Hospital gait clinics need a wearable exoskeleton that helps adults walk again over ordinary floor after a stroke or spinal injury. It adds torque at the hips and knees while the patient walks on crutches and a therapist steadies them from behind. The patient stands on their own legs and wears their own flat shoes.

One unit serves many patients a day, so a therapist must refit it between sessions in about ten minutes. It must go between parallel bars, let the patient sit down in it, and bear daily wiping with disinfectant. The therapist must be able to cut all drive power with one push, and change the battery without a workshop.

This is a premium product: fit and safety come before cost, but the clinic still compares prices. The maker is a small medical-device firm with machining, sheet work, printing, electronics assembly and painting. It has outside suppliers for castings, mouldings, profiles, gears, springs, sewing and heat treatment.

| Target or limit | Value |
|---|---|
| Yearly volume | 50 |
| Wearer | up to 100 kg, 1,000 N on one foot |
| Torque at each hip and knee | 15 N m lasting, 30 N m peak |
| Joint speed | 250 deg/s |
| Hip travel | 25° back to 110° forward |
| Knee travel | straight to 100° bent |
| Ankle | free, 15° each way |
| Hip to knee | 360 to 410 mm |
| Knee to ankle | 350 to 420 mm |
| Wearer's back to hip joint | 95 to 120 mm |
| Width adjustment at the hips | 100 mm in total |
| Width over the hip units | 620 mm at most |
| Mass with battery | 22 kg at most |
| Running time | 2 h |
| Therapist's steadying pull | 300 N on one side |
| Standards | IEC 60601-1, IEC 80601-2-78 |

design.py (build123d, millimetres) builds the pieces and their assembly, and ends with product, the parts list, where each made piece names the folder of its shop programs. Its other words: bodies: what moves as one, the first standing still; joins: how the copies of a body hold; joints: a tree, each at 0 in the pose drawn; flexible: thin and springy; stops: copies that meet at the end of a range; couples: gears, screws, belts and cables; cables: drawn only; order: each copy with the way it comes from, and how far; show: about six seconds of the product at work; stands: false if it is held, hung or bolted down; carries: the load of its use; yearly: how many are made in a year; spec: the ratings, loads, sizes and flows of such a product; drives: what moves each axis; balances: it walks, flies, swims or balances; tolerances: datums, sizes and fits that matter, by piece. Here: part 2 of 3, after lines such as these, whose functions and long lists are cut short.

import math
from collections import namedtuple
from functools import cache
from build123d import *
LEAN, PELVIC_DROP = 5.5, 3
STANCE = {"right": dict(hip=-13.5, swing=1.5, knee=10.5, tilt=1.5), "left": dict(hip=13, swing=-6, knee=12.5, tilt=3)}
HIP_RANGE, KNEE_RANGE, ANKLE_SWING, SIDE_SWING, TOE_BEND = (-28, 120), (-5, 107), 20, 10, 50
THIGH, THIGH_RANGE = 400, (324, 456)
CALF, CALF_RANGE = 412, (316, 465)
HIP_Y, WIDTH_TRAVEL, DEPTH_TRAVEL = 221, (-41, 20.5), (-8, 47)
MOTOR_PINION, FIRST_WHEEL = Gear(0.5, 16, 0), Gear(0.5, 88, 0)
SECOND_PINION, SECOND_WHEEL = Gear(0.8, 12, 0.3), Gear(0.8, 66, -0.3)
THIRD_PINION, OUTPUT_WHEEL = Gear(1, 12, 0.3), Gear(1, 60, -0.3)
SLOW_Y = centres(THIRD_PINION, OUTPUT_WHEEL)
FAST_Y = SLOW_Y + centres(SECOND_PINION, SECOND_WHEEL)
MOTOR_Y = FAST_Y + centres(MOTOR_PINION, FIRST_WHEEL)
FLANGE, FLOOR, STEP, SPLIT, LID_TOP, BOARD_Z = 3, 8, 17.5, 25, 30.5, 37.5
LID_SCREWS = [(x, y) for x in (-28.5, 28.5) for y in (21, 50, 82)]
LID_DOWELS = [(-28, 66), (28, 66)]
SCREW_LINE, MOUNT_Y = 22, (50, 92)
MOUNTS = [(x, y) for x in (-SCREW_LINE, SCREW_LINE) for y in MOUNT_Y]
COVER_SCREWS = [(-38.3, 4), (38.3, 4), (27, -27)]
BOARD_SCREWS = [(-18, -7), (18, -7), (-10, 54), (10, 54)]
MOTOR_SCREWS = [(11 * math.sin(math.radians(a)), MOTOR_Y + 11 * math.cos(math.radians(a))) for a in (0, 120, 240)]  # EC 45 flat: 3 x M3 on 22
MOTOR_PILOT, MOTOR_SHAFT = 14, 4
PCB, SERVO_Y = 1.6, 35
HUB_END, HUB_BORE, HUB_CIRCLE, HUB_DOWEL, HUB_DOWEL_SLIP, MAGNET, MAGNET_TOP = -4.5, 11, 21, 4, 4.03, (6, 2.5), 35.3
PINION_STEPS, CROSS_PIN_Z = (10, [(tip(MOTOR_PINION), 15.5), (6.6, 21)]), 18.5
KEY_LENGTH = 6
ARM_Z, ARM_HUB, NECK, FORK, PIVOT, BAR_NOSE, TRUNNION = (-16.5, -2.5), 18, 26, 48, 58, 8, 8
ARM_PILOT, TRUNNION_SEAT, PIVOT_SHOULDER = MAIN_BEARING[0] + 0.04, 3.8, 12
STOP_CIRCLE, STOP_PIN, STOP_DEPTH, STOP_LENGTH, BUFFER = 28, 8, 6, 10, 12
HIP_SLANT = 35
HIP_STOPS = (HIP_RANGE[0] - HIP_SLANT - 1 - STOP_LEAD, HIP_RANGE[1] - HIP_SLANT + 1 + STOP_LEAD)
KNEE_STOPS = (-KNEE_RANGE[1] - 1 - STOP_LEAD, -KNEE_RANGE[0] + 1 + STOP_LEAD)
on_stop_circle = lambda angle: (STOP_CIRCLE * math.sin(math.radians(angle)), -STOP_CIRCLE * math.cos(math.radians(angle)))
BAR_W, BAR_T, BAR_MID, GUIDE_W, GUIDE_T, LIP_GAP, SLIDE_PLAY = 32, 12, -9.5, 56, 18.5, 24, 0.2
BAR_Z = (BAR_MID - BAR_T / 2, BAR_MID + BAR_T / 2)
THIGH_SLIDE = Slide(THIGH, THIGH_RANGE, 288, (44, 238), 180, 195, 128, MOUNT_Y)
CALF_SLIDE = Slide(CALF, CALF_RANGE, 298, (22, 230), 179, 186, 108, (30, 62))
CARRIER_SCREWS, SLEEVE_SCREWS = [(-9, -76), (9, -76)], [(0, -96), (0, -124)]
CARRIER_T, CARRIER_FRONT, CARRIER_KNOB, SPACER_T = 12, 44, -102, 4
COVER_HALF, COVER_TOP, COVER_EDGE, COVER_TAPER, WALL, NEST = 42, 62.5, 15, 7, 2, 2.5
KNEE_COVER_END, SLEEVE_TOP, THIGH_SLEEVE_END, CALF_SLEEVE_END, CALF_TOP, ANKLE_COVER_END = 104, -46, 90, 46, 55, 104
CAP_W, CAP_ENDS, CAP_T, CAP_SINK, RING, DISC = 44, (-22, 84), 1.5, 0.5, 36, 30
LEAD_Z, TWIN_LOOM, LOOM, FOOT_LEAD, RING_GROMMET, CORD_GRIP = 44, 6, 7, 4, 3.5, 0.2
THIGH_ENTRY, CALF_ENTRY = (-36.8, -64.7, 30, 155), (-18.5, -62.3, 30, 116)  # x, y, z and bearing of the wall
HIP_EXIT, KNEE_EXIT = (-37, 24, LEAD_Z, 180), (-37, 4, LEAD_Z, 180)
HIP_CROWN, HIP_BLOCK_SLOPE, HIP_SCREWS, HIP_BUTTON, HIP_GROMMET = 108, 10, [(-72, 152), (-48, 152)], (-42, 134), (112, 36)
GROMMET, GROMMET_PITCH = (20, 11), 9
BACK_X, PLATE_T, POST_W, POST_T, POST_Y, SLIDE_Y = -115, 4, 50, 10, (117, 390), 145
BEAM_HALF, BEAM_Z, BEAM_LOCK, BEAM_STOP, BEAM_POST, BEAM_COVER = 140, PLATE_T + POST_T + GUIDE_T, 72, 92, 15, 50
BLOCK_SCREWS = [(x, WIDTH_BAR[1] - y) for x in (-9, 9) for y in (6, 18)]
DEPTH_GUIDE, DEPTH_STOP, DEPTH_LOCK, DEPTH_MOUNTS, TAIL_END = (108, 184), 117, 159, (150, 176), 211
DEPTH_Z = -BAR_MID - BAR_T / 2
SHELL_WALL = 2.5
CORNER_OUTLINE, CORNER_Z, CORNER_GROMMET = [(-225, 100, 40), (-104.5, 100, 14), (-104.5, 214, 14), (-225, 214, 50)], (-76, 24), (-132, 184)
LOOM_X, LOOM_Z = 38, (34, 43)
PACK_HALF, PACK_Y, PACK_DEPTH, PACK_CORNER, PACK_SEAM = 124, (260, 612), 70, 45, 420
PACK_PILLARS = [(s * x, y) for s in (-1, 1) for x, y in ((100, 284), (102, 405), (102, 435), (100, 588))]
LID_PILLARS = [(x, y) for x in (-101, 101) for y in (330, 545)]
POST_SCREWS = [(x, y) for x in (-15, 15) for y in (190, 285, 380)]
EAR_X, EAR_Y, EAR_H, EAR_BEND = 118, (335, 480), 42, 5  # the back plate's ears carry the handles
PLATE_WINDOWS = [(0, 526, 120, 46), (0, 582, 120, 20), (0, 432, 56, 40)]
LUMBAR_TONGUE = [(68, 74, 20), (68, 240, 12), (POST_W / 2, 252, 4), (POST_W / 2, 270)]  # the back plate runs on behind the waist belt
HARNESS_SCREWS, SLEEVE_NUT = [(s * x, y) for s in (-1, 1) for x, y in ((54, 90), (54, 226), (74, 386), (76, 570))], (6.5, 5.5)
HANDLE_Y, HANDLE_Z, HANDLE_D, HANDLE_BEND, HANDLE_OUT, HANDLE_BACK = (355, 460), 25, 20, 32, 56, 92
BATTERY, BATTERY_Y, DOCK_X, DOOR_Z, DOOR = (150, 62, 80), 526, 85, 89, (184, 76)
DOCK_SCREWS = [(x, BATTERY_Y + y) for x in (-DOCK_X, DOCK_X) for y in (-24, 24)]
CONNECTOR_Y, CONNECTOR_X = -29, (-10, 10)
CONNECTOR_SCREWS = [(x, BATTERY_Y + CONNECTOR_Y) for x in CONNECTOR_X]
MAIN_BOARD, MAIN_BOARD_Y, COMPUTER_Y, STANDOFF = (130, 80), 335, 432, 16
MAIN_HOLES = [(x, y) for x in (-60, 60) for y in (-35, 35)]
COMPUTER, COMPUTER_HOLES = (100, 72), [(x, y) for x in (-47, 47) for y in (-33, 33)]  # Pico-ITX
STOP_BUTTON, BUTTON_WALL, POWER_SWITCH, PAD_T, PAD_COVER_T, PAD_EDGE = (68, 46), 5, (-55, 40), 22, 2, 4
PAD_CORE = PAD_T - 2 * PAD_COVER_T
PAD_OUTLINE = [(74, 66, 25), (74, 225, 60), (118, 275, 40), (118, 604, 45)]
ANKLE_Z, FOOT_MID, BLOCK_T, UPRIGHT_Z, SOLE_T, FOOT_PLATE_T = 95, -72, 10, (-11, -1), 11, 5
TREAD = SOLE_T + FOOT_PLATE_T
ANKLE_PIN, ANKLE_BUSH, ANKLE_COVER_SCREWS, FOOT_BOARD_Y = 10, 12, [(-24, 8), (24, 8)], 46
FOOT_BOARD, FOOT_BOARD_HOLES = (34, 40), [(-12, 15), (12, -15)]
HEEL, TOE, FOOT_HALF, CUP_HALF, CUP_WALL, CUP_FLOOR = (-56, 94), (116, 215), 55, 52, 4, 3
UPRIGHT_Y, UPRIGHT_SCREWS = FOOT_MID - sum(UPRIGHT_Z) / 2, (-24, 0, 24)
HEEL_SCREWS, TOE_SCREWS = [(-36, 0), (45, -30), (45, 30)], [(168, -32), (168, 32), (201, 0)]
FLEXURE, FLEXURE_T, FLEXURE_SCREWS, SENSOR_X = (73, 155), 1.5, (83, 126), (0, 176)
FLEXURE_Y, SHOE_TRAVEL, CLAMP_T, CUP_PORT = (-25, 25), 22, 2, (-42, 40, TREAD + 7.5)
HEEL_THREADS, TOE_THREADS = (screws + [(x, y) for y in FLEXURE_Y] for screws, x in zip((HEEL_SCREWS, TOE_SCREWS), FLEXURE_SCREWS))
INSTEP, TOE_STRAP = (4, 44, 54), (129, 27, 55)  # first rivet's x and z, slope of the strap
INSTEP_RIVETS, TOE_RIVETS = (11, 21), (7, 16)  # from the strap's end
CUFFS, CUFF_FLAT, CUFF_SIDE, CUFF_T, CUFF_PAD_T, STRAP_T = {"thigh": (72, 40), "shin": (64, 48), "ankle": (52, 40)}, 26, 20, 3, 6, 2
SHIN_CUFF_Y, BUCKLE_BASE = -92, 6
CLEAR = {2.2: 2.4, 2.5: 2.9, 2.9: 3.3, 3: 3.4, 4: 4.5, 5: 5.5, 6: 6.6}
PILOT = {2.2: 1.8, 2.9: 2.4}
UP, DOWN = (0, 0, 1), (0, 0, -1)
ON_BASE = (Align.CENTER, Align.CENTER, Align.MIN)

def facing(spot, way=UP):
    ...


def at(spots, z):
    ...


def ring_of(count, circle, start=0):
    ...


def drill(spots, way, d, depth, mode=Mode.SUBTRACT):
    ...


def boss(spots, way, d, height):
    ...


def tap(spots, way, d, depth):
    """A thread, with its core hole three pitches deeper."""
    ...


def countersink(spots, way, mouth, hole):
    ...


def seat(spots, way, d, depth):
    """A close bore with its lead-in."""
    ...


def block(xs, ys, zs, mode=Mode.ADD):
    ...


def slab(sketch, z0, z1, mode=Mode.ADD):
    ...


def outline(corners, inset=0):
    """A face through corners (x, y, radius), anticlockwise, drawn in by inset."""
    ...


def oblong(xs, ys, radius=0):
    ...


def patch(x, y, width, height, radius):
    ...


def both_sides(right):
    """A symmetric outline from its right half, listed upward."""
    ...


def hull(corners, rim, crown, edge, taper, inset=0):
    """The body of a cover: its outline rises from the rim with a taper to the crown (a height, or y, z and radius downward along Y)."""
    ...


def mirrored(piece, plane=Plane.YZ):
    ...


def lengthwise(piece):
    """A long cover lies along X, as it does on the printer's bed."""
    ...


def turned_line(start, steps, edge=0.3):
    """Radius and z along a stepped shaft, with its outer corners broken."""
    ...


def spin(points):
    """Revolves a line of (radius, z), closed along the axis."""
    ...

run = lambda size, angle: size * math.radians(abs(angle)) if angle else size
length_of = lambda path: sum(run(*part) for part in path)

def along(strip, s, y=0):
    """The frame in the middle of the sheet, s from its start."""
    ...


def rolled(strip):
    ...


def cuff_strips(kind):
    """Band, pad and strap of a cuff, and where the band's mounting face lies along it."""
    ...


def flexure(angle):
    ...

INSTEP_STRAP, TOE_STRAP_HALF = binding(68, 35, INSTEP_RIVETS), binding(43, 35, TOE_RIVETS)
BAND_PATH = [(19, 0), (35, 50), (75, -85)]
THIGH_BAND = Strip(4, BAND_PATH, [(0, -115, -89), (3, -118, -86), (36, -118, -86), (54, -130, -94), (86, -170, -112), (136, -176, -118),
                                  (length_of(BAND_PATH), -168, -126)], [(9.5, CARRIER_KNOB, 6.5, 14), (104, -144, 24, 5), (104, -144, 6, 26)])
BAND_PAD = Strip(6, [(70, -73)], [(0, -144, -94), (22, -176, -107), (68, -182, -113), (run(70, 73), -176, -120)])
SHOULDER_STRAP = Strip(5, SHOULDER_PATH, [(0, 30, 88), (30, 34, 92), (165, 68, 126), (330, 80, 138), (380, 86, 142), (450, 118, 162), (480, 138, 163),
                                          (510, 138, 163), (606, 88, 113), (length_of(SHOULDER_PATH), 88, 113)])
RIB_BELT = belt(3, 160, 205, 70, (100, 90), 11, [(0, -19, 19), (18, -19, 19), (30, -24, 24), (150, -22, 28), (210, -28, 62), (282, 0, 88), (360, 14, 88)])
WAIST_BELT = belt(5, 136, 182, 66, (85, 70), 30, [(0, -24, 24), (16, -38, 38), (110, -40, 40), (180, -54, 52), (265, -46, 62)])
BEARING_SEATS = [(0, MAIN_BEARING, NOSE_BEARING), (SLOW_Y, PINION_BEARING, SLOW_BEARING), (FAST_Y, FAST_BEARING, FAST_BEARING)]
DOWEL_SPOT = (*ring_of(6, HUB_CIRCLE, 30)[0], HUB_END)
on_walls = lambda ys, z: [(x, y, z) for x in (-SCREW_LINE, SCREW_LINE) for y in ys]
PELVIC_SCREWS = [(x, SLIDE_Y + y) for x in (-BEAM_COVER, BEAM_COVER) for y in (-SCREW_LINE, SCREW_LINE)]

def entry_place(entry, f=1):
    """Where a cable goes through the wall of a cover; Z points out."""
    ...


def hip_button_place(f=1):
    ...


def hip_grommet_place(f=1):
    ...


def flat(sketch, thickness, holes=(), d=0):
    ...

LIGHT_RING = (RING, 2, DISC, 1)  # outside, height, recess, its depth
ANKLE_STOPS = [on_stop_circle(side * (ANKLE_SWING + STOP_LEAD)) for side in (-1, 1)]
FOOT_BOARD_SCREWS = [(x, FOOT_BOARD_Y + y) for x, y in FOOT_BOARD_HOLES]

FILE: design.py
def make_ankle_upright():
    foot = TREAD - ANKLE_Z
    with BuildPart() as upright:
        slab(outline(both_sides([(35, foot, 1), (35, foot + 18, 10), (NECK / 2, -40, 20), (NECK / 2, NECK / 2, NECK / 2)])), *UPRIGHT_Z)
        seat([(0, 0, UPRIGHT_Z[1])], DOWN, ANKLE_BUSH, UPRIGHT_Z[1] - UPRIGHT_Z[0])
        tap([(x, foot, sum(UPRIGHT_Z) / 2) for x in UPRIGHT_SCREWS], (0, 1, 0), 5, 13.5)
    return upright.part


BUSH_STEPS = (-4.5, [(ANKLE_BUSH + 0.03, 0), (18, 0.85)])


def make_ankle_bush():
    with BuildPart() as bush:
        spin(turned_line(*BUSH_STEPS, 0.2))
        drill([(0, 0, 1)], DOWN, ANKLE_PIN + 0.1, 6)
    return bush.part


def heel_outline():
    ear = UPRIGHT_Y - 9
    return outline([(HEEL[0], -FOOT_HALF, 14), (-38, -FOOT_HALF, 4), (-38, ear, 5), (38, ear, 5), (46, -FOOT_HALF, 10), (HEEL[1], -FOOT_HALF, 4),
                    (HEEL[1], FOOT_HALF, 4), (HEEL[0], FOOT_HALF, 30)])


def toe_outline():
    return outline([(TOE[0], -FOOT_HALF, 4), (TOE[1], -FOOT_HALF, 40), (TOE[1], FOOT_HALF, 40), (TOE[0], FOOT_HALF, 4)])


@cache
def make_heel_plate_right():
    screws = [(x, UPRIGHT_Y, 0) for x in UPRIGHT_SCREWS]
    with BuildPart() as plate:
        add(flat(heel_outline(), FOOT_PLATE_T, HEEL_THREADS, 4))
        drill(screws, UP, CLEAR[5], FOOT_PLATE_T)
        countersink(screws, UP, 11.2, CLEAR[5])
    return plate.part


def make_heel_plate_left():
    return mirrored(make_heel_plate_right(), Plane.XZ)


def make_toe_plate():
    return flat(toe_outline(), FOOT_PLATE_T, TOE_THREADS, 4)


def make_heel_sole():
    return flat(heel_outline(), SOLE_T)


def make_toe_sole():
    return flat(toe_outline(), SOLE_T)


def shoe_cup(plan, open_end, side_view, floor, screws, strap, rivets):
    """A wall round one end of the shoe, on a floor that is screwed to the foot plate."""
    with BuildPart() as cup:
        slab(outline(plan), TREAD, TREAD + 70)
        slab(outline(plan, CUP_WALL), TREAD + CUP_FLOOR, TREAD + 70, Mode.SUBTRACT)
        block((open_end, floor), (CUP_WALL - CUP_HALF, CUP_HALF - CUP_WALL), (0, TREAD + CUP_FLOOR), Mode.SUBTRACT)
        extrude(Plane.XZ * outline(side_view), CUP_HALF + 5, both=True, mode=Mode.INTERSECT)
        drill(at(screws, TREAD), UP, CLEAR[4], CUP_FLOOR)
        countersink(at(screws, TREAD + CUP_FLOOR), DOWN, 9, CLEAR[4])
        heading = Vector(1, 0, 0).rotate(Axis.Y, -strap[2])
        drill([Vector(strap[0], -CUP_HALF, strap[1]) + heading * (s - rivets[0]) for s in rivets], (0, 1, 0), 4.1, 2 * CUP_HALF)
    return cup.part


def make_heel_cup():
    back, front = HEEL[0] + 2, FLEXURE[0] - 2
    x, y, z = CUP_PORT
    with BuildPart() as cup:
        add(shoe_cup([(back, -CUP_HALF, 42), (120, -CUP_HALF), (120, CUP_HALF), (back, CUP_HALF, 42)], 130,
                     [(back - 5, 0), (front, 0), (front, 36, 10), (30, 54, 30), (-18, 82, 20), (back - 5, 82)], front - 1, HEEL_SCREWS, INSTEP, INSTEP_RIVETS))
        for side in (-1, 1):
            drill([(x, side * y, z)], (1, -side, 0), 8, 8)  # the sensors' lead and its plug pass
    return cup.part


def make_toe_cap():
    back, front = TOE[0] + 3, TOE[1] - 2
    return shoe_cup([(60, -CUP_HALF), (front, -CUP_HALF, 40), (front, CUP_HALF, 40), (60, CUP_HALF)], 50,
                    [(back, 0), (front + 5, 0), (front + 5, 80), (198, 78, 6), (178, 45, 15), (back, 42, 8)], FLEXURE[1] + 2, TOE_SCREWS, TOE_STRAP, TOE_RIVETS)


def make_instep_strap():
    return rolled(INSTEP_STRAP)


def make_toe_strap():
    return rolled(TOE_STRAP_HALF)


def make_toe_flexure_left():
    return rolled(flexure(0))


def make_toe_flexure_right():
    return rolled(flexure(HEEL_LIFT))


def make_flexure_clamp():
    return flat(patch(0, 0, 12, 76, 3), CLAMP_T, [(0, y) for y in FLEXURE_Y], CLEAR[4])


def make_foot_board():
    return flat(patch(0, 0, *FOOT_BOARD, 2), PCB, FOOT_BOARD_HOLES, 3.2)


# ==== Backpack

PACK_OUTLINE = oblong((-PACK_HALF, PACK_HALF), PACK_Y, PACK_CORNER)
STANDOFFS = [(x, MAIN_BOARD_Y + y) for x, y in MAIN_HOLES] + [(x, COMPUTER_Y + y) for x, y in COMPUTER_HOLES]
EAR_START = EAR_X - PLATE_T - EAR_BEND


def back_plate_floor():
    """The flat middle of the back plate, up to the bends of its ears."""
    with BuildSketch() as floor:
        add(outline(PACK_OUTLINE, SHELL_WALL + 0.5))
        add(outline(both_sides(LUMBAR_TONGUE)))
        for side in (-1, 1):
            add(patch(side * (EAR_START + 10), sum(EAR_Y) / 2, 20, EAR_Y[1] - EAR_Y[0], 0), mode=Mode.SUBTRACT)
            for y in (EAR_Y[0] - 2, EAR_Y[1] + 2):
                add(patch(side * (EAR_START + 10), y, 28, 4, 2), mode=Mode.SUBTRACT)  # bend relief
        for window in PLATE_WINDOWS:
            add(patch(*window, 8), mode=Mode.SUBTRACT)
        for spots, d in ((POST_SCREWS, CLEAR[5]), (PLATE_SCREWS, CLEAR[2.9]), (STANDOFFS, 4.2), (HARNESS_SCREWS, SLEEVE_NUT[0] + 0.5), (PELVIC_SCREWS, 8)):
            with Locations(*spots):
                Circle(d / 2, mode=Mode.SUBTRACT)
    return floor.sketch


PLATE_SCREWS = PACK_PILLARS + DOCK_SCREWS + CONNECTOR_SCREWS


def make_back_plate():
    with BuildPart() as plate:
        slab(back_plate_floor(), 0, PLATE_T)
        with BuildPart() as ears:
            section = outline([(EAR_START, 0), (EAR_X, 0, EAR_BEND + PLATE_T), (EAR_X, EAR_H), (EAR_X - PLATE_T, EAR_H), (EAR_X - PLATE_T, PLATE_T, EAR_BEND), (EAR_START, PLATE_T)])
            extrude(Plane.XZ.offset(-EAR_Y[0]) * section, EAR_Y[1] - EAR_Y[0], dir=(0, 1, 0))
            drill([(EAR_X, y, HANDLE_Z) for y in HANDLE_Y], (-1, 0, 0), CLEAR[6], PLATE_T)
            mirror(about=Plane.YZ)
    return plate.part


def pack_grommet_place(side):
    return Plane((side * LOOM_X, PACK_Y[0], sum(LOOM_Z) / 2), UP, (0, -1, 0)).location


@cache
def pack_shell():
    body = hull(PACK_OUTLINE, 0, PACK_DEPTH, 10, 0)
    with BuildPart() as shell:
        add(body)
        add(hull(PACK_OUTLINE, 0, PACK_DEPTH, 10, 0, SHELL_WALL), mode=Mode.SUBTRACT)
        slab(outline(PACK_OUTLINE, 30), 0, PACK_DEPTH, Mode.SUBTRACT)
        with Locations(*at(PACK_PILLARS, PLATE_T)):
            Cone(4.5, 7.5, PACK_DEPTH - PLATE_T - 1, align=ON_BASE)
        boss(at(LID_PILLARS, PACK_DEPTH - 1), DOWN, 9, 11)
        drill(at(PACK_PILLARS, PLATE_T), UP, PILOT[2.9], 12)
        drill(at(LID_PILLARS, PACK_DEPTH), DOWN, PILOT[2.9], 12)
        for side in (-1, 1):
            drill([(side * PACK_HALF, y, HANDLE_Z) for y in HANDLE_Y], (-side, 0, 0), HANDLE_D + 1, 4)
            extrude(pack_grommet_place(side) * patch(0, 0, *GROMMET, GROMMET[1] / 2), 4, both=True, mode=Mode.SUBTRACT)
        block((-POST_W / 2 - 1, POST_W / 2 + 1), (PACK_Y[0] - 1, PACK_Y[0] + 4), (0, PLATE_T + POST_T + 1), Mode.SUBTRACT)
        block((STOP_BUTTON[0] - 30, STOP_BUTTON[0] + 22), (PACK_Y[1] - BUTTON_WALL, PACK_Y[1] - SHELL_WALL + 0.3), (PLATE_T + 4, PACK_DEPTH - 6))  # bears a blow on the button
        drill([(STOP_BUTTON[0], PACK_Y[1], STOP_BUTTON[1])], (0, -1, 0), 16.2, BUTTON_WALL)  # 16 mm panel hole
        extrude(Plane.XZ.offset(-PACK_Y[1]) * patch(*POWER_SWITCH, 19.2, 12.9, 0), 4, both=True, mode=Mode.SUBTRACT)
    return shell.part


def pack_half(keep):
    """The shell is parted between the handles"""
    with BuildPart() as half:
        add(pack_shell())
        split(bisect_by=Plane.XZ.offset(-PACK_SEAM), keep=keep)
    return half.part


def make_pack_shell_upper():
    return pack_half(Keep.BOTTOM)


def make_pack_shell_lower():
    return pack_half(Keep.TOP)


def make_back_cover():
    corners, top = oblong((10 - PACK_HALF, PACK_HALF - 10), (PACK_Y[0] + 12, PACK_Y[1] - 14), 38), DOOR_Z + 3
    crown = [(700, top), (470, top, 120), (340, top + 16, 120), (200, top + 4)]
    with BuildPart() as cover:
        add(hull(corners, PACK_DEPTH, crown, 14, 0))
        add(hull(corners, PACK_DEPTH, crown, 14, 0, SHELL_WALL), mode=Mode.SUBTRACT)
        with BuildPart() as pillars:
            boss(at(LID_PILLARS, PACK_DEPTH), UP, 11, 50)
            add(hull(corners, PACK_DEPTH, crown, 14, 0, SHELL_WALL / 2), mode=Mode.INTERSECT)
        drill(at(LID_PILLARS, PACK_DEPTH), UP, CLEAR[2.9], 50)
        drill(at(LID_PILLARS, PACK_DEPTH + 4), UP, 6.5, 50)
        slab(patch(0, BATTERY_Y, DOOR[0] + 1, DOOR[1] + 1, 8.5), PACK_DEPTH + 10, top + 5, Mode.SUBTRACT)
    return lengthwise(cover.part)


DOOR_SCREWS = [(-DOCK_X, BATTERY_Y), (DOCK_X, BATTERY_Y)]
DOCK_FLOOR = PLATE_T + 3


def make_battery_dock():
    width, height, _ = BATTERY
    with BuildPart() as dock:
        slab(patch(0, BATTERY_Y, width + 6, height + 6, 7), PLATE_T, 52)
        for x, y in DOOR_SCREWS:
            slab(patch(math.copysign(DOCK_X - 2, x), y, 14, 60, 4), PLATE_T, 18)
            slab(patch(math.copysign(DOCK_X - 2, x), y, 14, 12, 4), PLATE_T, DOOR_Z)
        slab(patch(0, BATTERY_Y, width + 0.8, height + 0.8, 4), DOCK_FLOOR, DOOR_Z, Mode.SUBTRACT)
        block((-15, 15), (BATTERY_Y - 40, BATTERY_Y), (DOCK_FLOOR, DOCK_FLOOR + 12), Mode.SUBTRACT)
        drill(at(DOCK_SCREWS, PLATE_T), UP, PILOT[2.9], 12)
        drill(at(CONNECTOR_SCREWS, PLATE_T), UP, CLEAR[2.9], DOCK_FLOOR - PLATE_T)
        drill(at(DOOR_SCREWS, DOOR_Z), DOWN, 5, 10)
    return dock.part


def make_battery_door():
    with BuildPart() as door:
        slab(patch(0, BATTERY_Y, *DOOR, 8), DOOR_Z, DOOR_Z + 3)
        for y in (-20, 20):
            slab(patch(0, BATTERY_Y + y, 130, 4, 2), DOCK_FLOOR + BATTERY[2], DOOR_Z)
        drill(at(DOOR_SCREWS, DOOR_Z), UP, CLEAR[4], 3)
    return door.part


HANDLE_SPAN = HANDLE_Y[1] - HANDLE_Y[0]


def make_handle():
    """Both ends stand on z = 0; the grip lies behind them along +X."""
    half = HANDLE_SPAN / 2
    with BuildPart() as handle:
        with BuildLine() as path:
            FilletPolyline((0, -half, 0), (0, -half, HANDLE_OUT), (HANDLE_BACK, -half, HANDLE_OUT), (HANDLE_BACK, half, HANDLE_OUT), (0, half, HANDLE_OUT),
                           (0, half, 0), radius=HANDLE_BEND)
        with BuildSketch(Plane((0, -half, 0))):
            Circle(HANDLE_D / 2)
        sweep(path=path.line)
        tap([(0, y, 0) for y in (-half, half)], UP, 6, 15)
    return handle.part


def make_main_board():
    return flat(patch(0, 0, *MAIN_BOARD, 3), PCB, MAIN_HOLES, 3.2)


# ==== Harness

def make_back_pad():
    return flat(outline(both_sides(PAD_OUTLINE), PAD_COVER_T + PAD_EDGE), PAD_CORE)


def pad_shape(inset, depth):
    with BuildPart() as shape:
        slab(outline(both_sides(PAD_OUTLINE), inset), inset - PAD_COVER_T, depth)
        fillet(shape.edges().group_by(Axis.Z)[0], PAD_EDGE + PAD_COVER_T - inset)
    return shape.part


def make_back_pad_cover():
    with BuildPart() as cover:
        add(pad_shape(0, PAD_CORE))
        add(pad_shape(PAD_COVER_T, PAD_T), mode=Mode.SUBTRACT)
    return cover.part


def make_back_pad_backing():
    """Sewn to the cover's rim; its sleeve nuts fix the harness to the back plate, whose screw heads lie in the other holes."""
    with BuildPart() as backing:
        slab(outline(both_sides(PAD_OUTLINE)), 0, PAD_COVER_T)
        for spots, d in ((HARNESS_SCREWS, SLEEVE_NUT[0] + 0.1), (POST_SCREWS, 11), (PLATE_SCREWS, 7)):
            drill(at(spots, 0), UP, d, PAD_COVER_T)
    return backing.part


def make_shoulder_strap_right():
    return rolled(SHOULDER_STRAP)


def make_shoulder_strap_left():
    return mirrored(rolled(SHOULDER_STRAP), Plane.XZ)


def make_rib_belt():
    return rolled(RIB_BELT)


def make_waist_belt():
    return rolled(WAIST_BELT)


def make_chest_strap():
    return flat(outline(oblong((11, 128), (-12.5, 12.5))), STRAP_T)


def make_waist_strap():
    return flat(outline(oblong((11, 50), (-19, 19))), 3)


# ==== Bought parts

def hexagon(flats):
    with BuildSketch() as sketch:
        RegularPolygon(flats / 2, 6, major_radius=False)
    return sketch.sketch


def socket_screw(d, length, head, key, shoulder=()):
    with BuildPart() as screw:
        spin([(0.39 * d, -length), (d / 2, 0.12 * d - length), *(shoulder or [(d / 2, head[0][1])]), *head])
        slab(hexagon(key), head[-1][1] - 0.4 * d, head[-1][1], Mode.SUBTRACT)
    return screw.part


def make_cap_screw(d, length):
    head, key = {2.5: (4.5, 2), 3: (5.5, 2.5), 4: (7, 3), 5: (8.5, 4), 6: (10, 5)}[d]
    return socket_screw(d, length, [(head / 2, 0), (head / 2, 0.9 * d), (0.45 * head, d)], key)


def make_button_screw(d, length):
    key = {3: 2, 4: 2.5, 5: 3}[d]
    return socket_screw(d, length, [(0.95 * d, 0), (0.95 * d, 0.08 * d), (0.8 * d, 0.3 * d), (0.4 * d, 0.55 * d)], key)


def make_countersunk_screw(d, length):
    return socket_screw(d, length, [(1.12 * d, 0)], {4: 2.5, 5: 3}[d], [(d / 2, -0.62 * d)])


def make_shoulder_screw(d, shoulder, length, thread):
    return socket_screw(d, length + thread, [(0.8 * shoulder, 0), (0.8 * shoulder, 0.7 * shoulder)], d - 2, [(d / 2, -length), (shoulder / 2 - 0.015, -length), (shoulder / 2 - 0.015, 0)])


def make_tapping_screw(d, length):
    with BuildPart() as screw:
        spin([(0.1 * d, -length), (d / 2, 0.8 * d - length), (d / 2, 0), (0.95 * d, 0), (0.95 * d, 0.48 * d), (0.62 * d, 0.83 * d)])
        for xs, ys in (((-0.4 * d, 0.4 * d), (-0.3, 0.3)), ((-0.3, 0.3), (-0.4 * d, 0.4 * d))):
            block(xs, ys, (0.35 * d, d), Mode.SUBTRACT)
    return screw.part


def make_turned(points, bore=0):
    with BuildPart() as part:
        spin(points)
        if bore:
            drill([(0, 0, points[0][1])], UP, bore, points[-1][1] - points[0][1])
    return part.part


def make_dowel(d, length):
    return make_turned(turned_line(0, [(d, length)], 0.1 * d))


def make_rivet(grip):
    return make_turned([(0.5, -grip - 2.4), (2.5, -grip - 1.5), (3.5, -grip), (2, -grip), (2, 0), (3.5, 0), (2.5, 1.5), (0.5, 2.4)])


def make_inner_ring(bore, outside, width):
    return make_turned([(bore / 2 + 0.16 * (outside - bore), z) for z in (0, width)], bore)


def make_outer_ring(bore, outside, width):
    race = 0.32 * (outside - bore)
    with BuildPart() as ring:
        Cylinder(outside / 2, width, align=ON_BASE)
        drill([(0, 0, 0)], UP, bore + race + 0.1, width)
        drill([(0, 0, 0), (0, 0, width - 0.3)], UP, outside - race, 0.3)
    return ring.part


def make_key(wheel):
    with BuildPart() as key:
        extrude(Plane.YZ.offset(wheel.bore / 2 - wheel.key_depth[0]) * patch(0, wheel.key_z, wheel.key, KEY_LENGTH, wheel.key / 2), wheel.key, dir=(1, 0, 0))
    return key.part


MOTOR_HOLES = [(x, y - MOTOR_Y) for x, y in MOTOR_SCREWS]


def make_motor_stator():
    with BuildPart() as stator:
        spin(turned_line(-2, [(MOTOR_PILOT - 0.02, 0), (43, 5.5), (34, 21)]))
        block((-9, 9), (15, 27), (3, 5))
        drill([(0, 0, -2)], UP, MOTOR_SHAFT + 0.1, 23)
        drill(at(MOTOR_HOLES, 0), UP, 3, 5.2)
    return stator.part


def make_motor_rotor():
    with BuildPart() as rotor:
        spin([(21.4, 6.5), (21.4, 25), (19.7, 26.7)])
        drill([(0, 0, 6.5)], UP, 35, 15.5)
        boss([(0, 0, 22)], DOWN, MOTOR_SHAFT, 22 + LID_TOP - PINION_STEPS[0])
        drill([(5, 0, CROSS_PIN_Z - LID_TOP)], (-1, 0, 0), 1.5, 10)
    return rotor.part


def make_servo_module():
    with BuildPart() as module:
        block((-19, 19), (-26.5, 26.5), (8.5, 10.1))
        block((-13, 13), (-22, 22), (10.1, 13))
        for x in (-16.5, 16.5):
            block((x - 1.3, x + 1.3), (-14, 14), (0, 8.5))
    return module.part


def make_star_knob(stud, key=0):
    with BuildPart() as knob:
        spin([(2.5, -stud), (3, 0.5 - stud), (3, 0), (6, 0), (6, 6), (12, 9), (12, 16), (10, 18)])
        drill(at(ring_of(7, 28.5), 5), UP, 8, 14)
        if key:
            slab(hexagon(key), 13, 18, Mode.SUBTRACT)
    return knob.part


def make_strap_buckle():
    """The strap lies along X through z = 0, under the lever."""
    with BuildPart() as buckle:
        slab(patch(0, 0, 20, 32, 3), -STRAP_T / 2 - BUCKLE_BASE, 6)
        extrude(Plane.XZ * outline([(-10, 3), (20, 3, 1), (20, 6, 1), (2, 11, 8), (-10, 7)]), 11, both=True)
        block((-12, 12), (-12.5, 12.5), (-STRAP_T / 2, STRAP_T / 2), Mode.SUBTRACT)
        drill([(0, 0, 0)], DOWN, 4, 8)
    return buckle.part


def make_side_buckle(width, t):
    with BuildPart() as buckle:
        slab(patch(0, 0, 50, width + 9, 5), -4.5, 4.5)
        fillet(buckle.edges().group_by(Axis.Z)[-1], 2)
        for side in (-1, 1):
            block((side * 11, side * 26), (-width / 2, width / 2), (-t / 2, t / 2), Mode.SUBTRACT)
            drill([(0, side * (width / 2 + 8), -5)], UP, 18, 10)
    return buckle.part


def make_grommet():
    with BuildPart() as grommet:
        slab(patch(0, 0, *GROMMET, GROMMET[1] / 2), -3, 0)
        slab(patch(0, 0, GROMMET[0] + 6, GROMMET[1] + 6, 5), 0, 5)
        slab(patch(0, 0, GROMMET[0] + 1.4, GROMMET[1] + 1.4, GROMMET[1] / 2 + 0.7), -4.2, -2.7)
        drill([(x, 0, -5) for x in (-GROMMET_PITCH / 2, GROMMET_PITCH / 2)], UP, TWIN_LOOM - CORD_GRIP, 10)
    return grommet.part


def make_ring_grommet(lead):
    neck = lead / 2 + RING_GROMMET
    return make_turned([(neck - 0.5, -5.5), (neck + 0.7, -3.3), (neck, -3.3), (neck, 0), (neck + 2, 0), (neck + 2, 1.5), (neck, 3)], lead - CORD_GRIP)


def make_battery():
    with BuildPart() as battery:
        slab(patch(0, 0, *BATTERY[:2], 4), 0, BATTERY[2])
        block((-15.2, 15.2), (-40, -20), (0, 12), Mode.SUBTRACT)
    return battery.part


def make_battery_connector():
    return flat(patch(0, CONNECTOR_Y, 29.6, 17, 0), 12, [(x, CONNECTOR_Y) for x in CONNECTOR_X], PILOT[2.9])


def make_computer():
    with BuildPart() as computer:
        add(flat(patch(0, 0, *COMPUTER, 3), PCB, COMPUTER_HOLES, 3.2))
        block((-26, 14), (-18, 22), (PCB, 14))
        block((28, 50), (-17, 17), (PCB, 15))
        block((-30, 30), (-35, -30), (PCB, 10))
    return computer.part


def make_stop_button():
    """Panel face at z = 0; the contact block is under it."""
    return make_turned([(7.5, -34), (7.5, -13), (8, -13), (8, 0), (10, 0), (10, 3), (6, 3), (6, 6), (13, 7), (13, 12), (9, 15.5), (3, 16.5)])


def make_button_nut():
    with BuildPart() as nut:
        slab(hexagon(19), 0, 4)
        drill([(0, 0, 0)], UP, 16, 4)
    return nut.part


def make_power_switch():
    with BuildPart() as switch:
        block((-9.5, 9.5), (-6.35, 6.35), (-11, 0))
        block((-10.5, 10.5), (-7.5, 7.5), (0, 2))
        block((-3.9, 3.9), (-2.4, 2.4), (-17.1, -11))
        extrude(Plane.XZ * outline([(-8.3, 2), (8.3, 2), (8.3, 5), (-8.3, 3)]), 5, both=True)
    return switch.part


# ==== The stance
# f is 1 on the right and -1 on the left: in a leg's frames the wearer looks along f * X.

SIDES = {"right": 1, "left": -1}
Leg = namedtuple("Leg", "side housing hip thigh knee knee_arm calf ankle")


def point(frame, *spot):
    return [round(v, 4) for v in (frame * Pos(*spot)).position]


def way(frame, *direction):
    return [round(v, 6) for v in ((frame * Pos(*direction)).position - frame.position).normalized()]


def leg_frames(pelvis, name):
    f, pose = SIDES[name], STANCE[name]
    swung = lambda angle: Pos(0, -PIVOT, BAR_MID) * Rot(-angle, 0, 0) * Pos(0, PIVOT, -BAR_MID)
    side = pelvis * Plane((0, -f * HIP_Y, 0), (f, 0, 0), (0, -f, 0)).location
    hip = side * Rot(0, 0, f * pose["hip"])
    thigh = hip * swung(pose["swing"])
    knee = thigh * Pos(0, -THIGH)
    knee_arm = knee * Rot(0, 0, -f * pose["knee"])
    calf = knee_arm * swung(pose["tilt"])
    return Leg(side, side * Rot(0, 0, f * HIP_SLANT), hip, thigh, knee, knee_arm, calf, calf * Pos(0, -CALF))


def foot_frames(leg, f, heel_lift):
    """The ankle's angle, and the frames of upright, heel and toe with the toe plate level."""
    angle = -heel_lift - math.degrees(math.atan2(way(leg.ankle, f, 0, 0)[2], way(leg.ankle, 0, 1, 0)[2]))
    upright = leg.ankle * Rot(0, 0, f * angle)
    heel = upright * Plane((0, -ANKLE_Z, FOOT_MID), (f, 0, 0), (0, 1, 0)).location
    far_end = lambda bend: Pos(FLEXURE[0], 0, TREAD) * along(flexure(bend), FLEXURE[1] - FLEXURE[0])
    return angle, upright, heel, heel * far_end(heel_lift) * far_end(0).inverse()


def lowest(frame, xs):
    return min(point(frame, x, y, 0)[2] for x in xs for y in (-FOOT_HALF, FOOT_HALF))


trunk = Rot(PELVIC_DROP, 0, 0) * Rot(0, LEAN, 0)
PELVIS = Pos(0, 0, -lowest(foot_frames(leg_frames(trunk, "left"), -1, 0)[2], (HEEL[0], TOE[1]))) * trunk
BACK = PELVIS * Plane((BACK_X, 0, 0), (0, -1, 0), (-1, 0, 0)).location
LEGS = {name: leg_frames(PELVIS, name) for name in SIDES}
HEEL_LIFT = max(half / 2 for half in range(20, 2 * TOE_BEND) if lowest(foot_frames(LEGS["right"], 1, half / 2)[3], TOE) >= 0)


# ==== Places, joints and order of assembly

places, bodies, settings, order, joins, joints, stops, couples, drives, cables = {}, {"pelvis": []}, {}, [], [], [], [], [], [], []


def put(steps, piece, body, frames, come=UP, travel=40, **words):
    """Sets copies of a piece on a body; they come from the given side of their own frame."""
    frames, known = frames if isinstance(frames, list) else [frames], places.setdefault(piece, [])
    names = [f"{piece}-{len(known) + k + 1}" for k in range(len(frames))]
    known += frames
    bodies.setdefault(body, []).extend(names)
    steps.append({"put": names, **words} if words else {"put": names, "from": way(frames[0], *come), "travel": travel})
    return names if len(names) > 1 else names[0]


def fasten(steps, piece, body, frame, spots, out=UP):
    return put(steps, piece, body, [frame * facing(spot, out) for spot in spots], travel=28)


def put_unit(steps, parts, frame, come=UP, travel=40):
    """The fixed and the moving part of a bought unit, in one step."""
    names = [put([], piece, body, frame) for piece, body in parts]
    steps.append({"put": names, "from": way(frame, *come), "travel": travel})
    return names


def bring(steps, name, group, frame, come=UP, travel=80):
    order.append({"group": name, "steps": group})
    steps.append({"put": ["@" + name], "from": way(frame, *come), "travel": travel})


def join(kind, host, *others):
    joins.extend([other, host, kind] for other in others)


def joint(name, kind, on, moves, frame, axis, span=None, drawn=0, ends=(), **words):
    """A joint at the frame's origin; its range is given from its own zero, and the pairs in ends meet at the two ends."""
    joints.append({"name": name, "type": kind, "on": on, "moves": moves, "at": point(frame, 0, 0, 0), "axis": way(frame, *axis), **words})
    settings[name] = drawn
    if span:
        joints[-1]["range"] = [round(end - drawn, 3) for end in span]
        stops.extend({"joint": name, "at": end, "between": list(pair)} for end, pair in zip(joints[-1]["range"], ends))


def cable(d, *marks):
    cables.append({"d": d, "finish": "black rubber", "through": [[body, point(frame, *spot), way(frame, *heading)] for body, frame, spot, heading in marks]})


def meshed(angle, lower, upper):
    """The angle of the upper of two gears on the Y axis, from that of the lower."""
    return 270 + 180 / upper.teeth + (90 - angle) * lower.teeth / upper.teeth


def add_drive(name, body, output, frame, angle, sense, span, drawn, stop_angles):
    """A drive with its output arm, as a group. Its case is on body; sense is the way of flexion about Z."""
    slow, fast, rotor = (f"{name} {shaft}" for shaft in ("slow shaft", "fast shaft", "rotor"))
    slow_angle = meshed(angle, OUTPUT_WHEEL, THIRD_PINION)
    fast_angle = meshed(slow_angle, SECOND_WHEEL, SECOND_PINION)
    turned = {output: frame * Rot(0, 0, angle), slow: frame * Pos(0, SLOW_Y) * Rot(0, 0, slow_angle), fast: frame * Pos(0, FAST_Y) * Rot(0, 0, fast_angle),
              rotor: frame * Pos(0, MOTOR_Y) * Rot(0, 0, meshed(fast_angle, FIRST_WHEEL, MOTOR_PINION))}
    steps, lid_steps, shafts, wheels = [], [], {}, {}
    case, lid = put(steps, "Gear case", body, frame), put(lid_steps, "Gear lid", body, frame)
    join("press", case, *put(steps, "Lid dowel", body, [frame * Pos(*spot, SPLIT - 5) for spot in LID_DOWELS]))
    races = {}
    for (y, lower, upper), shaft, kinds in zip(BEARING_SEATS, (output, slow, fast), (("Main", "Nose"), ("Pinion", "Slow"), ("Fast", "Fast"))):
        for kind, host, group, z, come in ((kinds[0], case, steps, FLOOR - lower[2], UP), (kinds[1], lid, lid_steps, SPLIT, DOWN)):
            inner, outer = put_unit(group, [(f"{kind} bearing inner", shaft), (f"{kind} bearing outer", body)], frame * Pos(0, y, z), come)
            join("press", host, outer)
            races.setdefault(shaft, []).append(inner)
    shafts[output] = wheels[output] = put(steps, "Output gear", output, turned[output])
    for shaft, kind, come in ((fast, "Fast", DOWN), (slow, "Slow", UP)):
        group = []
        shafts[shaft] = put(group, f"{kind} shaft", shaft, turned[shaft])
        put(group, f"{kind} key", shaft, turned[shaft], (1, 0, 0), 10)
        wheels[shaft] = put(group, f"{kind} wheel", shaft, turned[shaft], come)
        join("press", shafts[shaft], wheels[shaft])
        bring(steps, shaft, group, frame, travel=40)
    for shaft, rings in races.items():
        join("press", shafts[shaft], *rings)  # a light press; the gears are packed with grease before the lid goes on
    motor = [put([], "Motor stator with encoder", body, frame * Pos(0, MOTOR_Y, LID_TOP)), put([], "Motor rotor", rotor, turned[rotor] * Pos(0, 0, LID_TOP))]
    lid_steps.append({"put": motor, "from": way(frame, *UP), "travel": 40})
    fasten(lid_steps, "Screw M3x10", body, frame, at(MOTOR_SCREWS, SPLIT), DOWN)
    shafts[rotor] = put(lid_steps, "Motor pinion", rotor, turned[rotor], DOWN)
    join("press", shafts[rotor], put(lid_steps, "Cross pin", rotor, turned[rotor] * facing((-3, 0, CROSS_PIN_Z), (1, 0, 0)), travel=7))
    bring(steps, name + " lid", lid_steps, frame, travel=40)
    fasten(steps, "Screw M3x10", body, frame, at(LID_SCREWS, LID_TOP))
    holder = put(steps, "Magnet holder", output, turned[output])
    join("glue", holder, shafts[output], put(steps, "Encoder magnet", output, turned[output] * Pos(0, 0, MAGNET_TOP - MAGNET[1])))
    board = put(steps, "Joint board", body, frame * Pos(0, 0, BOARD_Z))
    fasten(steps, "Screw M2.5x6", body, frame, at(BOARD_SCREWS, BOARD_Z + PCB))
    join("solder", board, put(steps, "Servo module", body, frame * Pos(0, SERVO_Y, BOARD_Z + PCB)))  # it plugs into two soldered sockets, which are drawn as part of it
    add_stop_pins(steps, body, frame, case, [on_stop_circle(stop) for stop in stop_angles])
    join("glue", shafts[output], put(steps, "Hub dowel", output, turned[output] * Pos(DOWEL_SPOT) * Pos(0, 0, -4.5), DOWN))  # retaining compound
    arm = put(steps, "Output arm", output, turned[output], DOWN)
    fasten(steps, "Screw M4x16, thread lock", output, turned[output], at(ring_of(6, HUB_CIRCLE), ARM_Z[0] + 4.5), DOWN)
    joint(name, "hinge", body, output, frame, (0, 0, sense), span, drawn)
    for follower, driver, pinion, wheel in ((slow, output, THIRD_PINION, OUTPUT_WHEEL), (fast, slow, SECOND_PINION, SECOND_WHEEL), (rotor, fast, MOTOR_PINION, FIRST_WHEEL)):
        joint(follower, "hinge", body, follower, turned[follower] * Pos(0, 0, 15), (0, 0, sense))
        couples.append({"follows": follower, "drive": name if driver == output else driver, "ratio": -wheel.teeth / pinion.teeth, "between": [shafts[follower], wheels[driver]]})
    drives.append({"joint": name, "by": motor, "rated": 17, "peak": 35, "speed": 300, "brake": False})  # the motor's 0.13 and 0.26 N m, less 10% in the gears
    return steps, arm


def add_stop_pins(steps, body, frame, host, spots):
    pins = put(steps, "Stop pin", body, [frame * Pos(*spot, -STOP_LENGTH) for spot in spots], DOWN)
    buffers = put(steps, "Stop buffer", body, [frame * Pos(*spot, 1 - STOP_LENGTH) for spot in spots], DOWN)
    join("press", host, *pins)
    for pin, buffer in zip(pins, buffers):
        join("glue", pin, buffer)
    return buffers


def add_slide_lock(body, frame, stop_y, lock_y, side, knob="Star knob"):
    """The stop sleeve with its screw, and the knob whose tip bears on the bar's edge."""
    stop = put(order, "Stop sleeve", body, frame * Pos(0, stop_y, BAR_Z[0] - SLIDE_PLAY))
    fasten(order, "Button screw M4x10, thread lock", body, frame, [(0, stop_y, -GUIDE_T)], DOWN)
    return stop, lambda: fasten(order, knob, body, frame, [(side * (BAR_W / 2 + KNOBS[knob]), lock_y, BAR_MID)], (side, 0, 0))


def add_side_hinge(name, piece, on, body, frame, f, drawn, arm):
    """A leg bar in the fork of an output arm: it turns on a shoulder screw behind and a bush in front, both seated in the bar.
    The knob draws the bar against the front cheek: by hand while the angle is set, then with a 5 mm key to 10 N m, which holds 14 N m."""
    bar = put(order, piece, body, frame, (0, -1, 0))
    fasten(order, "Pivot screw", body, frame, [(-f * (BAR_W / 2 - TRUNNION_SEAT + PIVOT_SHOULDER), -PIVOT, BAR_MID)], (-f, 0, 0))
    fasten(order, "Pivot bush", body, frame, [(f * (BAR_W / 2 - TRUNNION_SEAT), -PIVOT, BAR_MID)], (f, 0, 0))
    knob = fasten(order, "Hinge knob", body, frame, [(f * FORK / 2, -PIVOT, BAR_MID)], (f, 0, 0))
    joint(name, "hinge", on, body, frame * Pos(0, -PIVOT, BAR_MID), (-1, 0, 0), (-SIDE_SWING, SIDE_SWING), drawn, [(bar, arm)] * 2, holds_by=[knob, arm], lifted=True)
    return bar


def add_length(name, slide, on, body, frame, f, bar):
    stop, lock = add_slide_lock(body, frame, slide.stop, slide.lock, -f)
    joint(name, "slide", on, body, frame * Pos(0, slide.stop, BAR_MID), (0, -1, 0), slide.range, slide.length, [(stop, bar)] * 2, holds_by=[lock(), bar], lifted=True)

def add_cuff(kind, body, frame, f, y, z, screw, spots):
    band_strip, pad_strip, strap_strip, middle, front = cuff_strips(kind)
    title, radius, group = kind.capitalize(), CUFFS[kind][0], []
    face = frame * Plane((0, y, z - CUFF_T / 2), (f, 0, 0), DOWN).location
    place = face * along(band_strip, middle).inverse()
    band = put(group, f"{title} cuff", body, place)
    buckle_place = place * along(band_strip, front) * Rot(180, 0, 0) * Pos(0, 0, CUFF_T / 2 + BUCKLE_BASE + STRAP_T / 2)
    buckle = put(group, "Strap buckle", body, buckle_place)
    fasten(group, "Button screw M4x8, thread lock", body, place * along(band_strip, front), [(0, 0, CUFF_T / 2)])
    bring(order, f"{body} {kind} cuff", group, face, travel=15)
    fasten(order, screw, body, frame, at(spots, z - CUFF_T), DOWN)
    strap_place = face * Plane((-radius - CUFF_T / 2 - STRAP_T, 0, radius - CUFF_FLAT), UP, (1, 0, 0)).location
    strap = put(order, f"{title} cuff strap", body, strap_place, in_place="threaded")
    put(order, "Rivet 4x5", body, strap_place * Pos(CUFF_SIDE / 2, 0, STRAP_T + CUFF_T), travel=10)
    pad = put(order, f"{title} cuff pad", body, face * Pos(CUFF_FLAT, 0, CUFF_T / 2), (0, 1, 0), 60)
    join("clamp", buckle, strap)
    join("glue", band, pad)


def add_drive_cover(name, piece, body, upright, frame, f, grommet, outlet, extra=lambda group, cover: None):
    group = []
    cover = put(group, piece, body, upright)
    top = frame * Pos(0, 0, COVER_TOP - CAP_SINK)
    cap, ring = put(group, "Joint cap", body, top), put(group, "Light ring", body, top)
    join("glue", cover, cap, ring)
    join("glue", ring, put(group, "Cap disc", body, top * Pos(0, 0, LIGHT_RING[1] - LIGHT_RING[3])))
    join("snap", cover, put(group, grommet, body, frame * entry_place(outlet, f), travel=10))
    extra(group, cover)
    bring(order, name, group, frame)
    fasten(order, "Tapping screw 2.2x9.5", body, frame, [(f * x, y, 0) for x, y in COVER_SCREWS], DOWN)


def add_sleeve(piece, insert, body, frame, slide, top, grommet, entry):
    group = []
    cover = put(group, piece, body, frame * Rot(0, 0, -90))
    join("glue", cover, put(group, insert, body, frame * Pos(0, -slide.length, top - 1)))
    join("snap", cover, put(group, grommet, body, frame * entry, travel=10))
    bring(order, piece.lower(), group, frame)
    fasten(order, "Tapping screw 2.9x13", body, frame, at(SLEEVE_SCREWS, BAR_Z[1] - 4), DOWN)


def add_binding(steps, piece, strip, body, frame, rivet):
    x, z, slope = rivet
    halves, heading = [], Vector(1, 0, 0).rotate(Axis.Y, -slope)
    for side in (-1, 1):
        place = frame * Plane((x, side * (CUP_HALF + STRAP_T), z), heading, (0, -side, 0)).location * Pos(-strip.holes[0][0], 0)
        halves.append(put(steps, piece, body, place, in_place="threaded"))
        put(steps, "Rivet 4x6", body, [place * Pos(s, 0, STRAP_T + CUP_WALL) for s, *_ in strip.holes], travel=10)
        if side < 0:
            buckle = put(steps, "Strap buckle", body, place * along(strip, length_of(strip.path)) * Pos(1, 0) * Rot(180, 0, 0), (1, 0, 0), 20)
    join("clamp", buckle, *halves)  # one half is fixed to the buckle and its lever grips the other


def clamp_flexure(steps, body, frame, x):
    put(steps, "Flexure clamp", body, frame * Pos(x, 0, TREAD + FLEXURE_T), travel=70)
    fasten(steps, "Button screw M4x8, thread lock", body, frame, [(x, y, TREAD + FLEXURE_T + CLAMP_T) for y in FLEXURE_Y])


def add_foot(name, leg, f):
    calf, foot, toe = f"{name} calf", f"{name} foot", f"{name} toe"
    lift = HEEL_LIFT if name == "right" else 0
    angle, upright_frame, heel_frame, toe_frame = foot_frames(leg, f, lift)
    steps = []
    for body, frame, plate_name, cup_name, sole_name, screws, strap, strip, rivet, sensor_x, group in (
            (foot, heel_frame, f"Heel plate {name}", "Heel cup", "Heel sole", HEEL_SCREWS, "Instep strap", INSTEP_STRAP, INSTEP, SENSOR_X[0], steps),
            (toe, toe_frame, "Toe plate", "Toe cap", "Toe sole", TOE_SCREWS, "Toe strap", TOE_STRAP_HALF, TOE_STRAP, SENSOR_X[1], toe_steps := [])):
        plate = put(group, plate_name, body, frame * Pos(0, 0, SOLE_T))
        cup = put(group, cup_name, body, frame)
        fasten(group, "Countersunk screw M4x8, nylon patch", body, frame, at(screws, TREAD + CUP_FLOOR))
        join("glue", cup, put(group, "Sole force sensor", body, frame * Pos(sensor_x, 0, TREAD + CUP_FLOOR), travel=10))
        if body == foot:
            strip_copy = put(group, f"Toe flexure {name}", body, frame * Pos(FLEXURE[0], 0, TREAD))
            clamp_flexure(group, body, frame, FLEXURE_SCREWS[0])
            add_binding(group, strap, strip, body, frame, rivet)
            upright = put(group, "Ankle upright", body, upright_frame, (0, 1, 0))
            fasten(group, "Countersunk screw M5x16", body, frame, [(x, f * UPRIGHT_Y, SOLE_T) for x in UPRIGHT_SCREWS], DOWN)
            bushes = [put(group, "Ankle bush", body, upright_frame * facing((0, 0, z), out), travel=10) for z, out in zip(UPRIGHT_Z, (DOWN, UP))]
            join("press", upright, *bushes)
        sole_place, come = (frame * Pos(0, 0, SOLE_T) * Rot(180, 0, 0), UP) if f < 0 else (frame, DOWN)
        join("glue", plate, put(group, sole_name, body, sole_place, come))
    bring(steps, toe, toe_steps, toe_frame, (1, 0, 0))
    clamp_flexure(steps, toe, toe_frame, FLEXURE_SCREWS[1])
    add_binding(steps, "Toe strap", TOE_STRAP_HALF, toe, toe_frame, TOE_STRAP)
    buffers = add_stop_pins(order, calf, leg.ankle, f"Ankle block-{len(places['Ankle block'])}", ANKLE_STOPS)
    bring(order, foot, steps, upright_frame, (0, -1, 0), 60)
    fasten(order, "Ankle screw", calf, leg.ankle, [(0, 0, UPRIGHT_Z[0] - 1)], DOWN)
    joint(f"{name} ankle", "hinge", calf, foot, leg.ankle * Pos(0, 0, sum(UPRIGHT_Z) / 2), (0, 0, f), (-ANKLE_SWING, ANKLE_SWING), angle,
          [(upright, buffer) for buffer in buffers[::f]], holds_by="load", lifted=True)
    crease = heel_frame * Pos(FLEXURE[0], 0, TREAD) * along(flexure(lift), (HEEL[1] + TOE[0]) / 2 - FLEXURE[0])
    joint(toe, "hinge", foot, toe, crease, (0, -1, 0), (0, TOE_BEND), lift, flexes=strip_copy, lifted=True)
    return heel_frame, toe_frame


def add_leg(name):
    f, leg, pose = SIDES[name], LEGS[name], STANCE[name]
    corner, housing, hip_arm, thigh_bar, thigh, knee_arm, calf_bar, calf = (
        f"{name} {part}" for part in ("corner", "hip housing", "hip arm", "thigh bar", "thigh", "knee arm", "calf bar", "calf"))
    forward = lambda spots: [(f * x, *rest) for x, *rest in spots]
    either_way = lambda frame, z, t: frame * Pos(0, 0, z) if f > 0 else frame * Pos(0, 0, z + t) * Rot(0, 180, 0)  # flat pieces are turned over for the left leg

    across = BACK * Pos(0, SLIDE_Y, BEAM_Z) * Rot(0, 0, -90 * f)
    width_bar = put(order, "Width bar", corner, across, (0, 1, 0), 90)
    stop, width_lock = add_slide_lock("pelvis", across, BEAM_STOP, BEAM_LOCK, -f, "Long star knob")
    put(order, "Corner block", corner, across)
    fasten(order, "Screw M4x20", corner, across, at(BLOCK_SCREWS, BAR_Z[0]), DOWN)
    rearward = leg.side * Pos(0, SLIDE_Y, DEPTH_Z) * Rot(0, 0, 90 * f)
    put(order, "Depth guide", corner, rearward)
    fasten(order, "Screw M4x30", corner, rearward, on_walls(DEPTH_MOUNTS, 0))

    steps, arm = add_drive(f"{name} hip", housing, hip_arm, leg.housing, f * (pose["hip"] - HIP_SLANT), f, HIP_RANGE, pose["hip"], [f * a for a in HIP_STOPS])
    bracket = put(steps, "Hip bracket", housing, either_way(leg.side, 0, -BAR_T), (0, 0, -f))
    fasten(steps, "Screw M4x20", housing, leg.housing, at(MOUNTS, -BAR_T), DOWN)
    bring(order, housing, steps, leg.side, (f, 0, 0), 130)
    depth_stop, depth_lock = add_slide_lock(corner, rearward, DEPTH_STOP, DEPTH_LOCK, f, "Long star knob")
    bar = add_side_hinge(f"{name} side swing", "Thigh bar", hip_arm, thigh_bar, leg.thigh, f, pose["swing"], arm)

    steps, arm = add_drive(f"{name} knee", thigh, knee_arm, leg.knee, -f * pose["knee"], -f, KNEE_RANGE, pose["knee"], [f * a for a in KNEE_STOPS])
    put(steps, "Thigh guide", thigh, leg.knee, DOWN)
    fasten(steps, "Screw M4x20", thigh, leg.knee, at(MOUNTS, -12), DOWN)
    bring(order, thigh, steps, leg.knee, (0, -1, 0), 140)
    add_length(f"{name} thigh length", THIGH_SLIDE, thigh_bar, thigh, leg.knee, f, bar)
    bar = add_side_hinge(f"{name} calf tilt", "Calf bar", knee_arm, calf_bar, leg.calf, f, pose["tilt"], arm)

    steps = []
    put(steps, "Calf guide", calf, leg.ankle)
    put(steps, "Ankle block", calf, leg.ankle)
    fasten(steps, "Screw M4x20", calf, leg.ankle, on_walls(CALF_SLIDE.mounts, -12), DOWN)
    put(steps, "Foot board", calf, leg.ankle * Pos(0, FOOT_BOARD_Y, BLOCK_T + 3))
    fasten(steps, "Button screw M3x6", calf, leg.ankle, at(FOOT_BOARD_SCREWS, BLOCK_T + 3 + PCB))
    put(steps, "Ankle cover", calf, leg.ankle, travel=60)
    fasten(steps, "Tapping screw 2.9x19", calf, leg.ankle, at(ANKLE_COVER_SCREWS, 0), DOWN)
    bring(order, calf, steps, leg.ankle, (0, -1, 0), 130)
    add_length(f"{name} calf length", CALF_SLIDE, calf_bar, calf, leg.ankle, f, bar)
    heel, toe = add_foot(name, leg, f)

    put(order, "Hip liner", housing, either_way(leg.side, 0, FLANGE), (0, 0, f), 70)

    def hip_fittings(group, cover):
        join("glue", cover, put(group, "Hip inlay", housing, leg.side * hip_button_place(f) * Pos(0, 0, -3.9)))
        join("snap", cover, put(group, "Cable grommet", housing, leg.side * hip_grommet_place(f)))

    add_drive_cover(f"{name} hip cover", f"Hip cover {name}", housing, leg.side, leg.housing, f, "Loom grommet", HIP_EXIT, hip_fittings)
    fasten(order, "Tapping screw 2.9x22", housing, leg.side, at(forward(HIP_SCREWS), -BAR_T), DOWN)
    add_sleeve(f"Thigh cover {name}", "Thigh slot insert", thigh_bar, leg.thigh, THIGH_SLIDE, COVER_TOP - NEST, "Loom grommet", entry_place(THIGH_ENTRY, f))
    add_drive_cover(f"{name} knee cover", f"Knee cover {name}", thigh, leg.knee, leg.knee, f, "Lead grommet", KNEE_EXIT)
    add_sleeve(f"Calf cover {name}", "Calf slot insert", calf_bar, leg.calf, CALF_SLIDE, CALF_TOP, "Lead grommet", entry_place(CALF_ENTRY, f))

    put(order, "Band carrier", thigh_bar, either_way(leg.thigh, BAR_Z[0] - CARRIER_T, CARRIER_T), (0, 0, -f), 15)
    fasten(order, "Button screw M4x20", thigh_bar, leg.thigh, at(CARRIER_SCREWS, BAR_Z[0] - CARRIER_T), DOWN)
    knob_z, steps = BAR_Z[0] - CARRIER_T / 2, []
    place = leg.thigh * Plane((f * CARRIER_FRONT, 0, knob_z + THIGH_BAND.holes[0][0]), DOWN, (f, 0, 0)).location
    band = put(steps, f"Thigh band {name}", thigh_bar, place)
    pad_start = along(THIGH_BAND, length_of(BAND_PATH[:2]) + run(BAND_PATH[2][0], 12)) * Pos(0, 0, -THIGH_BAND.t / 2 - BAND_PAD.t)
    join("glue", band, put(steps, f"Band pad {name}", thigh_bar, place * pad_start, (0.6, 0, -0.8), 20))
    bring(order, f"{name} thigh band", steps, place)
    fasten(order, "Star knob", thigh_bar, leg.thigh, [(f * (CARRIER_FRONT + THIGH_BAND.t), CARRIER_KNOB, knob_z)], (f, 0, 0))
    add_cuff("thigh", thigh, leg.knee, f, THIGH_SLIDE.cuff, -GUIDE_T, "Button screw M4x10, thread lock", [(x, THIGH_SLIDE.cuff) for x in (-SCREW_LINE, SCREW_LINE)])
    put(order, "Cuff spacer", calf_bar, leg.calf * Pos(0, 0, BAR_Z[0] - SPACER_T), DOWN, 15)
    add_cuff("shin", calf_bar, leg.calf, f, SHIN_CUFF_Y, BAR_Z[0] - SPACER_T, "Button screw M4x16", CARRIER_SCREWS)
    add_cuff("ankle", calf, leg.ankle, f, CALF_SLIDE.cuff, -GUIDE_T, "Button screw M4x10, thread lock", [(x, CALF_SLIDE.cuff) for x in (-SCREW_LINE, SCREW_LINE)])

    def close_corner():
        cover = put(order, f"Corner cover {name}", corner, leg.side, travel=110)
        fasten(order, "Tapping screw 2.9x25", corner, rearward, on_walls([DEPTH_STOP], -GUIDE_T), DOWN)
        join("snap", cover, put(order, "Cable grommet", corner, leg.side * Pos(f * CORNER_GROMMET[0], CORNER_GROMMET[1], CORNER_Z[1])))
        joint(f"{name} width", "slide", "pelvis", corner, across * Pos(0, BEAM_STOP, BAR_MID), (0, 1, 0), WIDTH_TRAVEL, 0, [(stop, width_bar)] * 2,
              holds_by=[width_lock(), width_bar], lifted=True)
        joint(f"{name} depth", "slide", corner, housing, rearward * Pos(0, DEPTH_STOP, BAR_MID), (0, -1, 0), DEPTH_TRAVEL, 0, [(depth_stop, bracket)] * 2,
              holds_by=[depth_lock(), bracket], lifted=True)

    lay_leg_cables(name, heel, toe)
    return close_corner
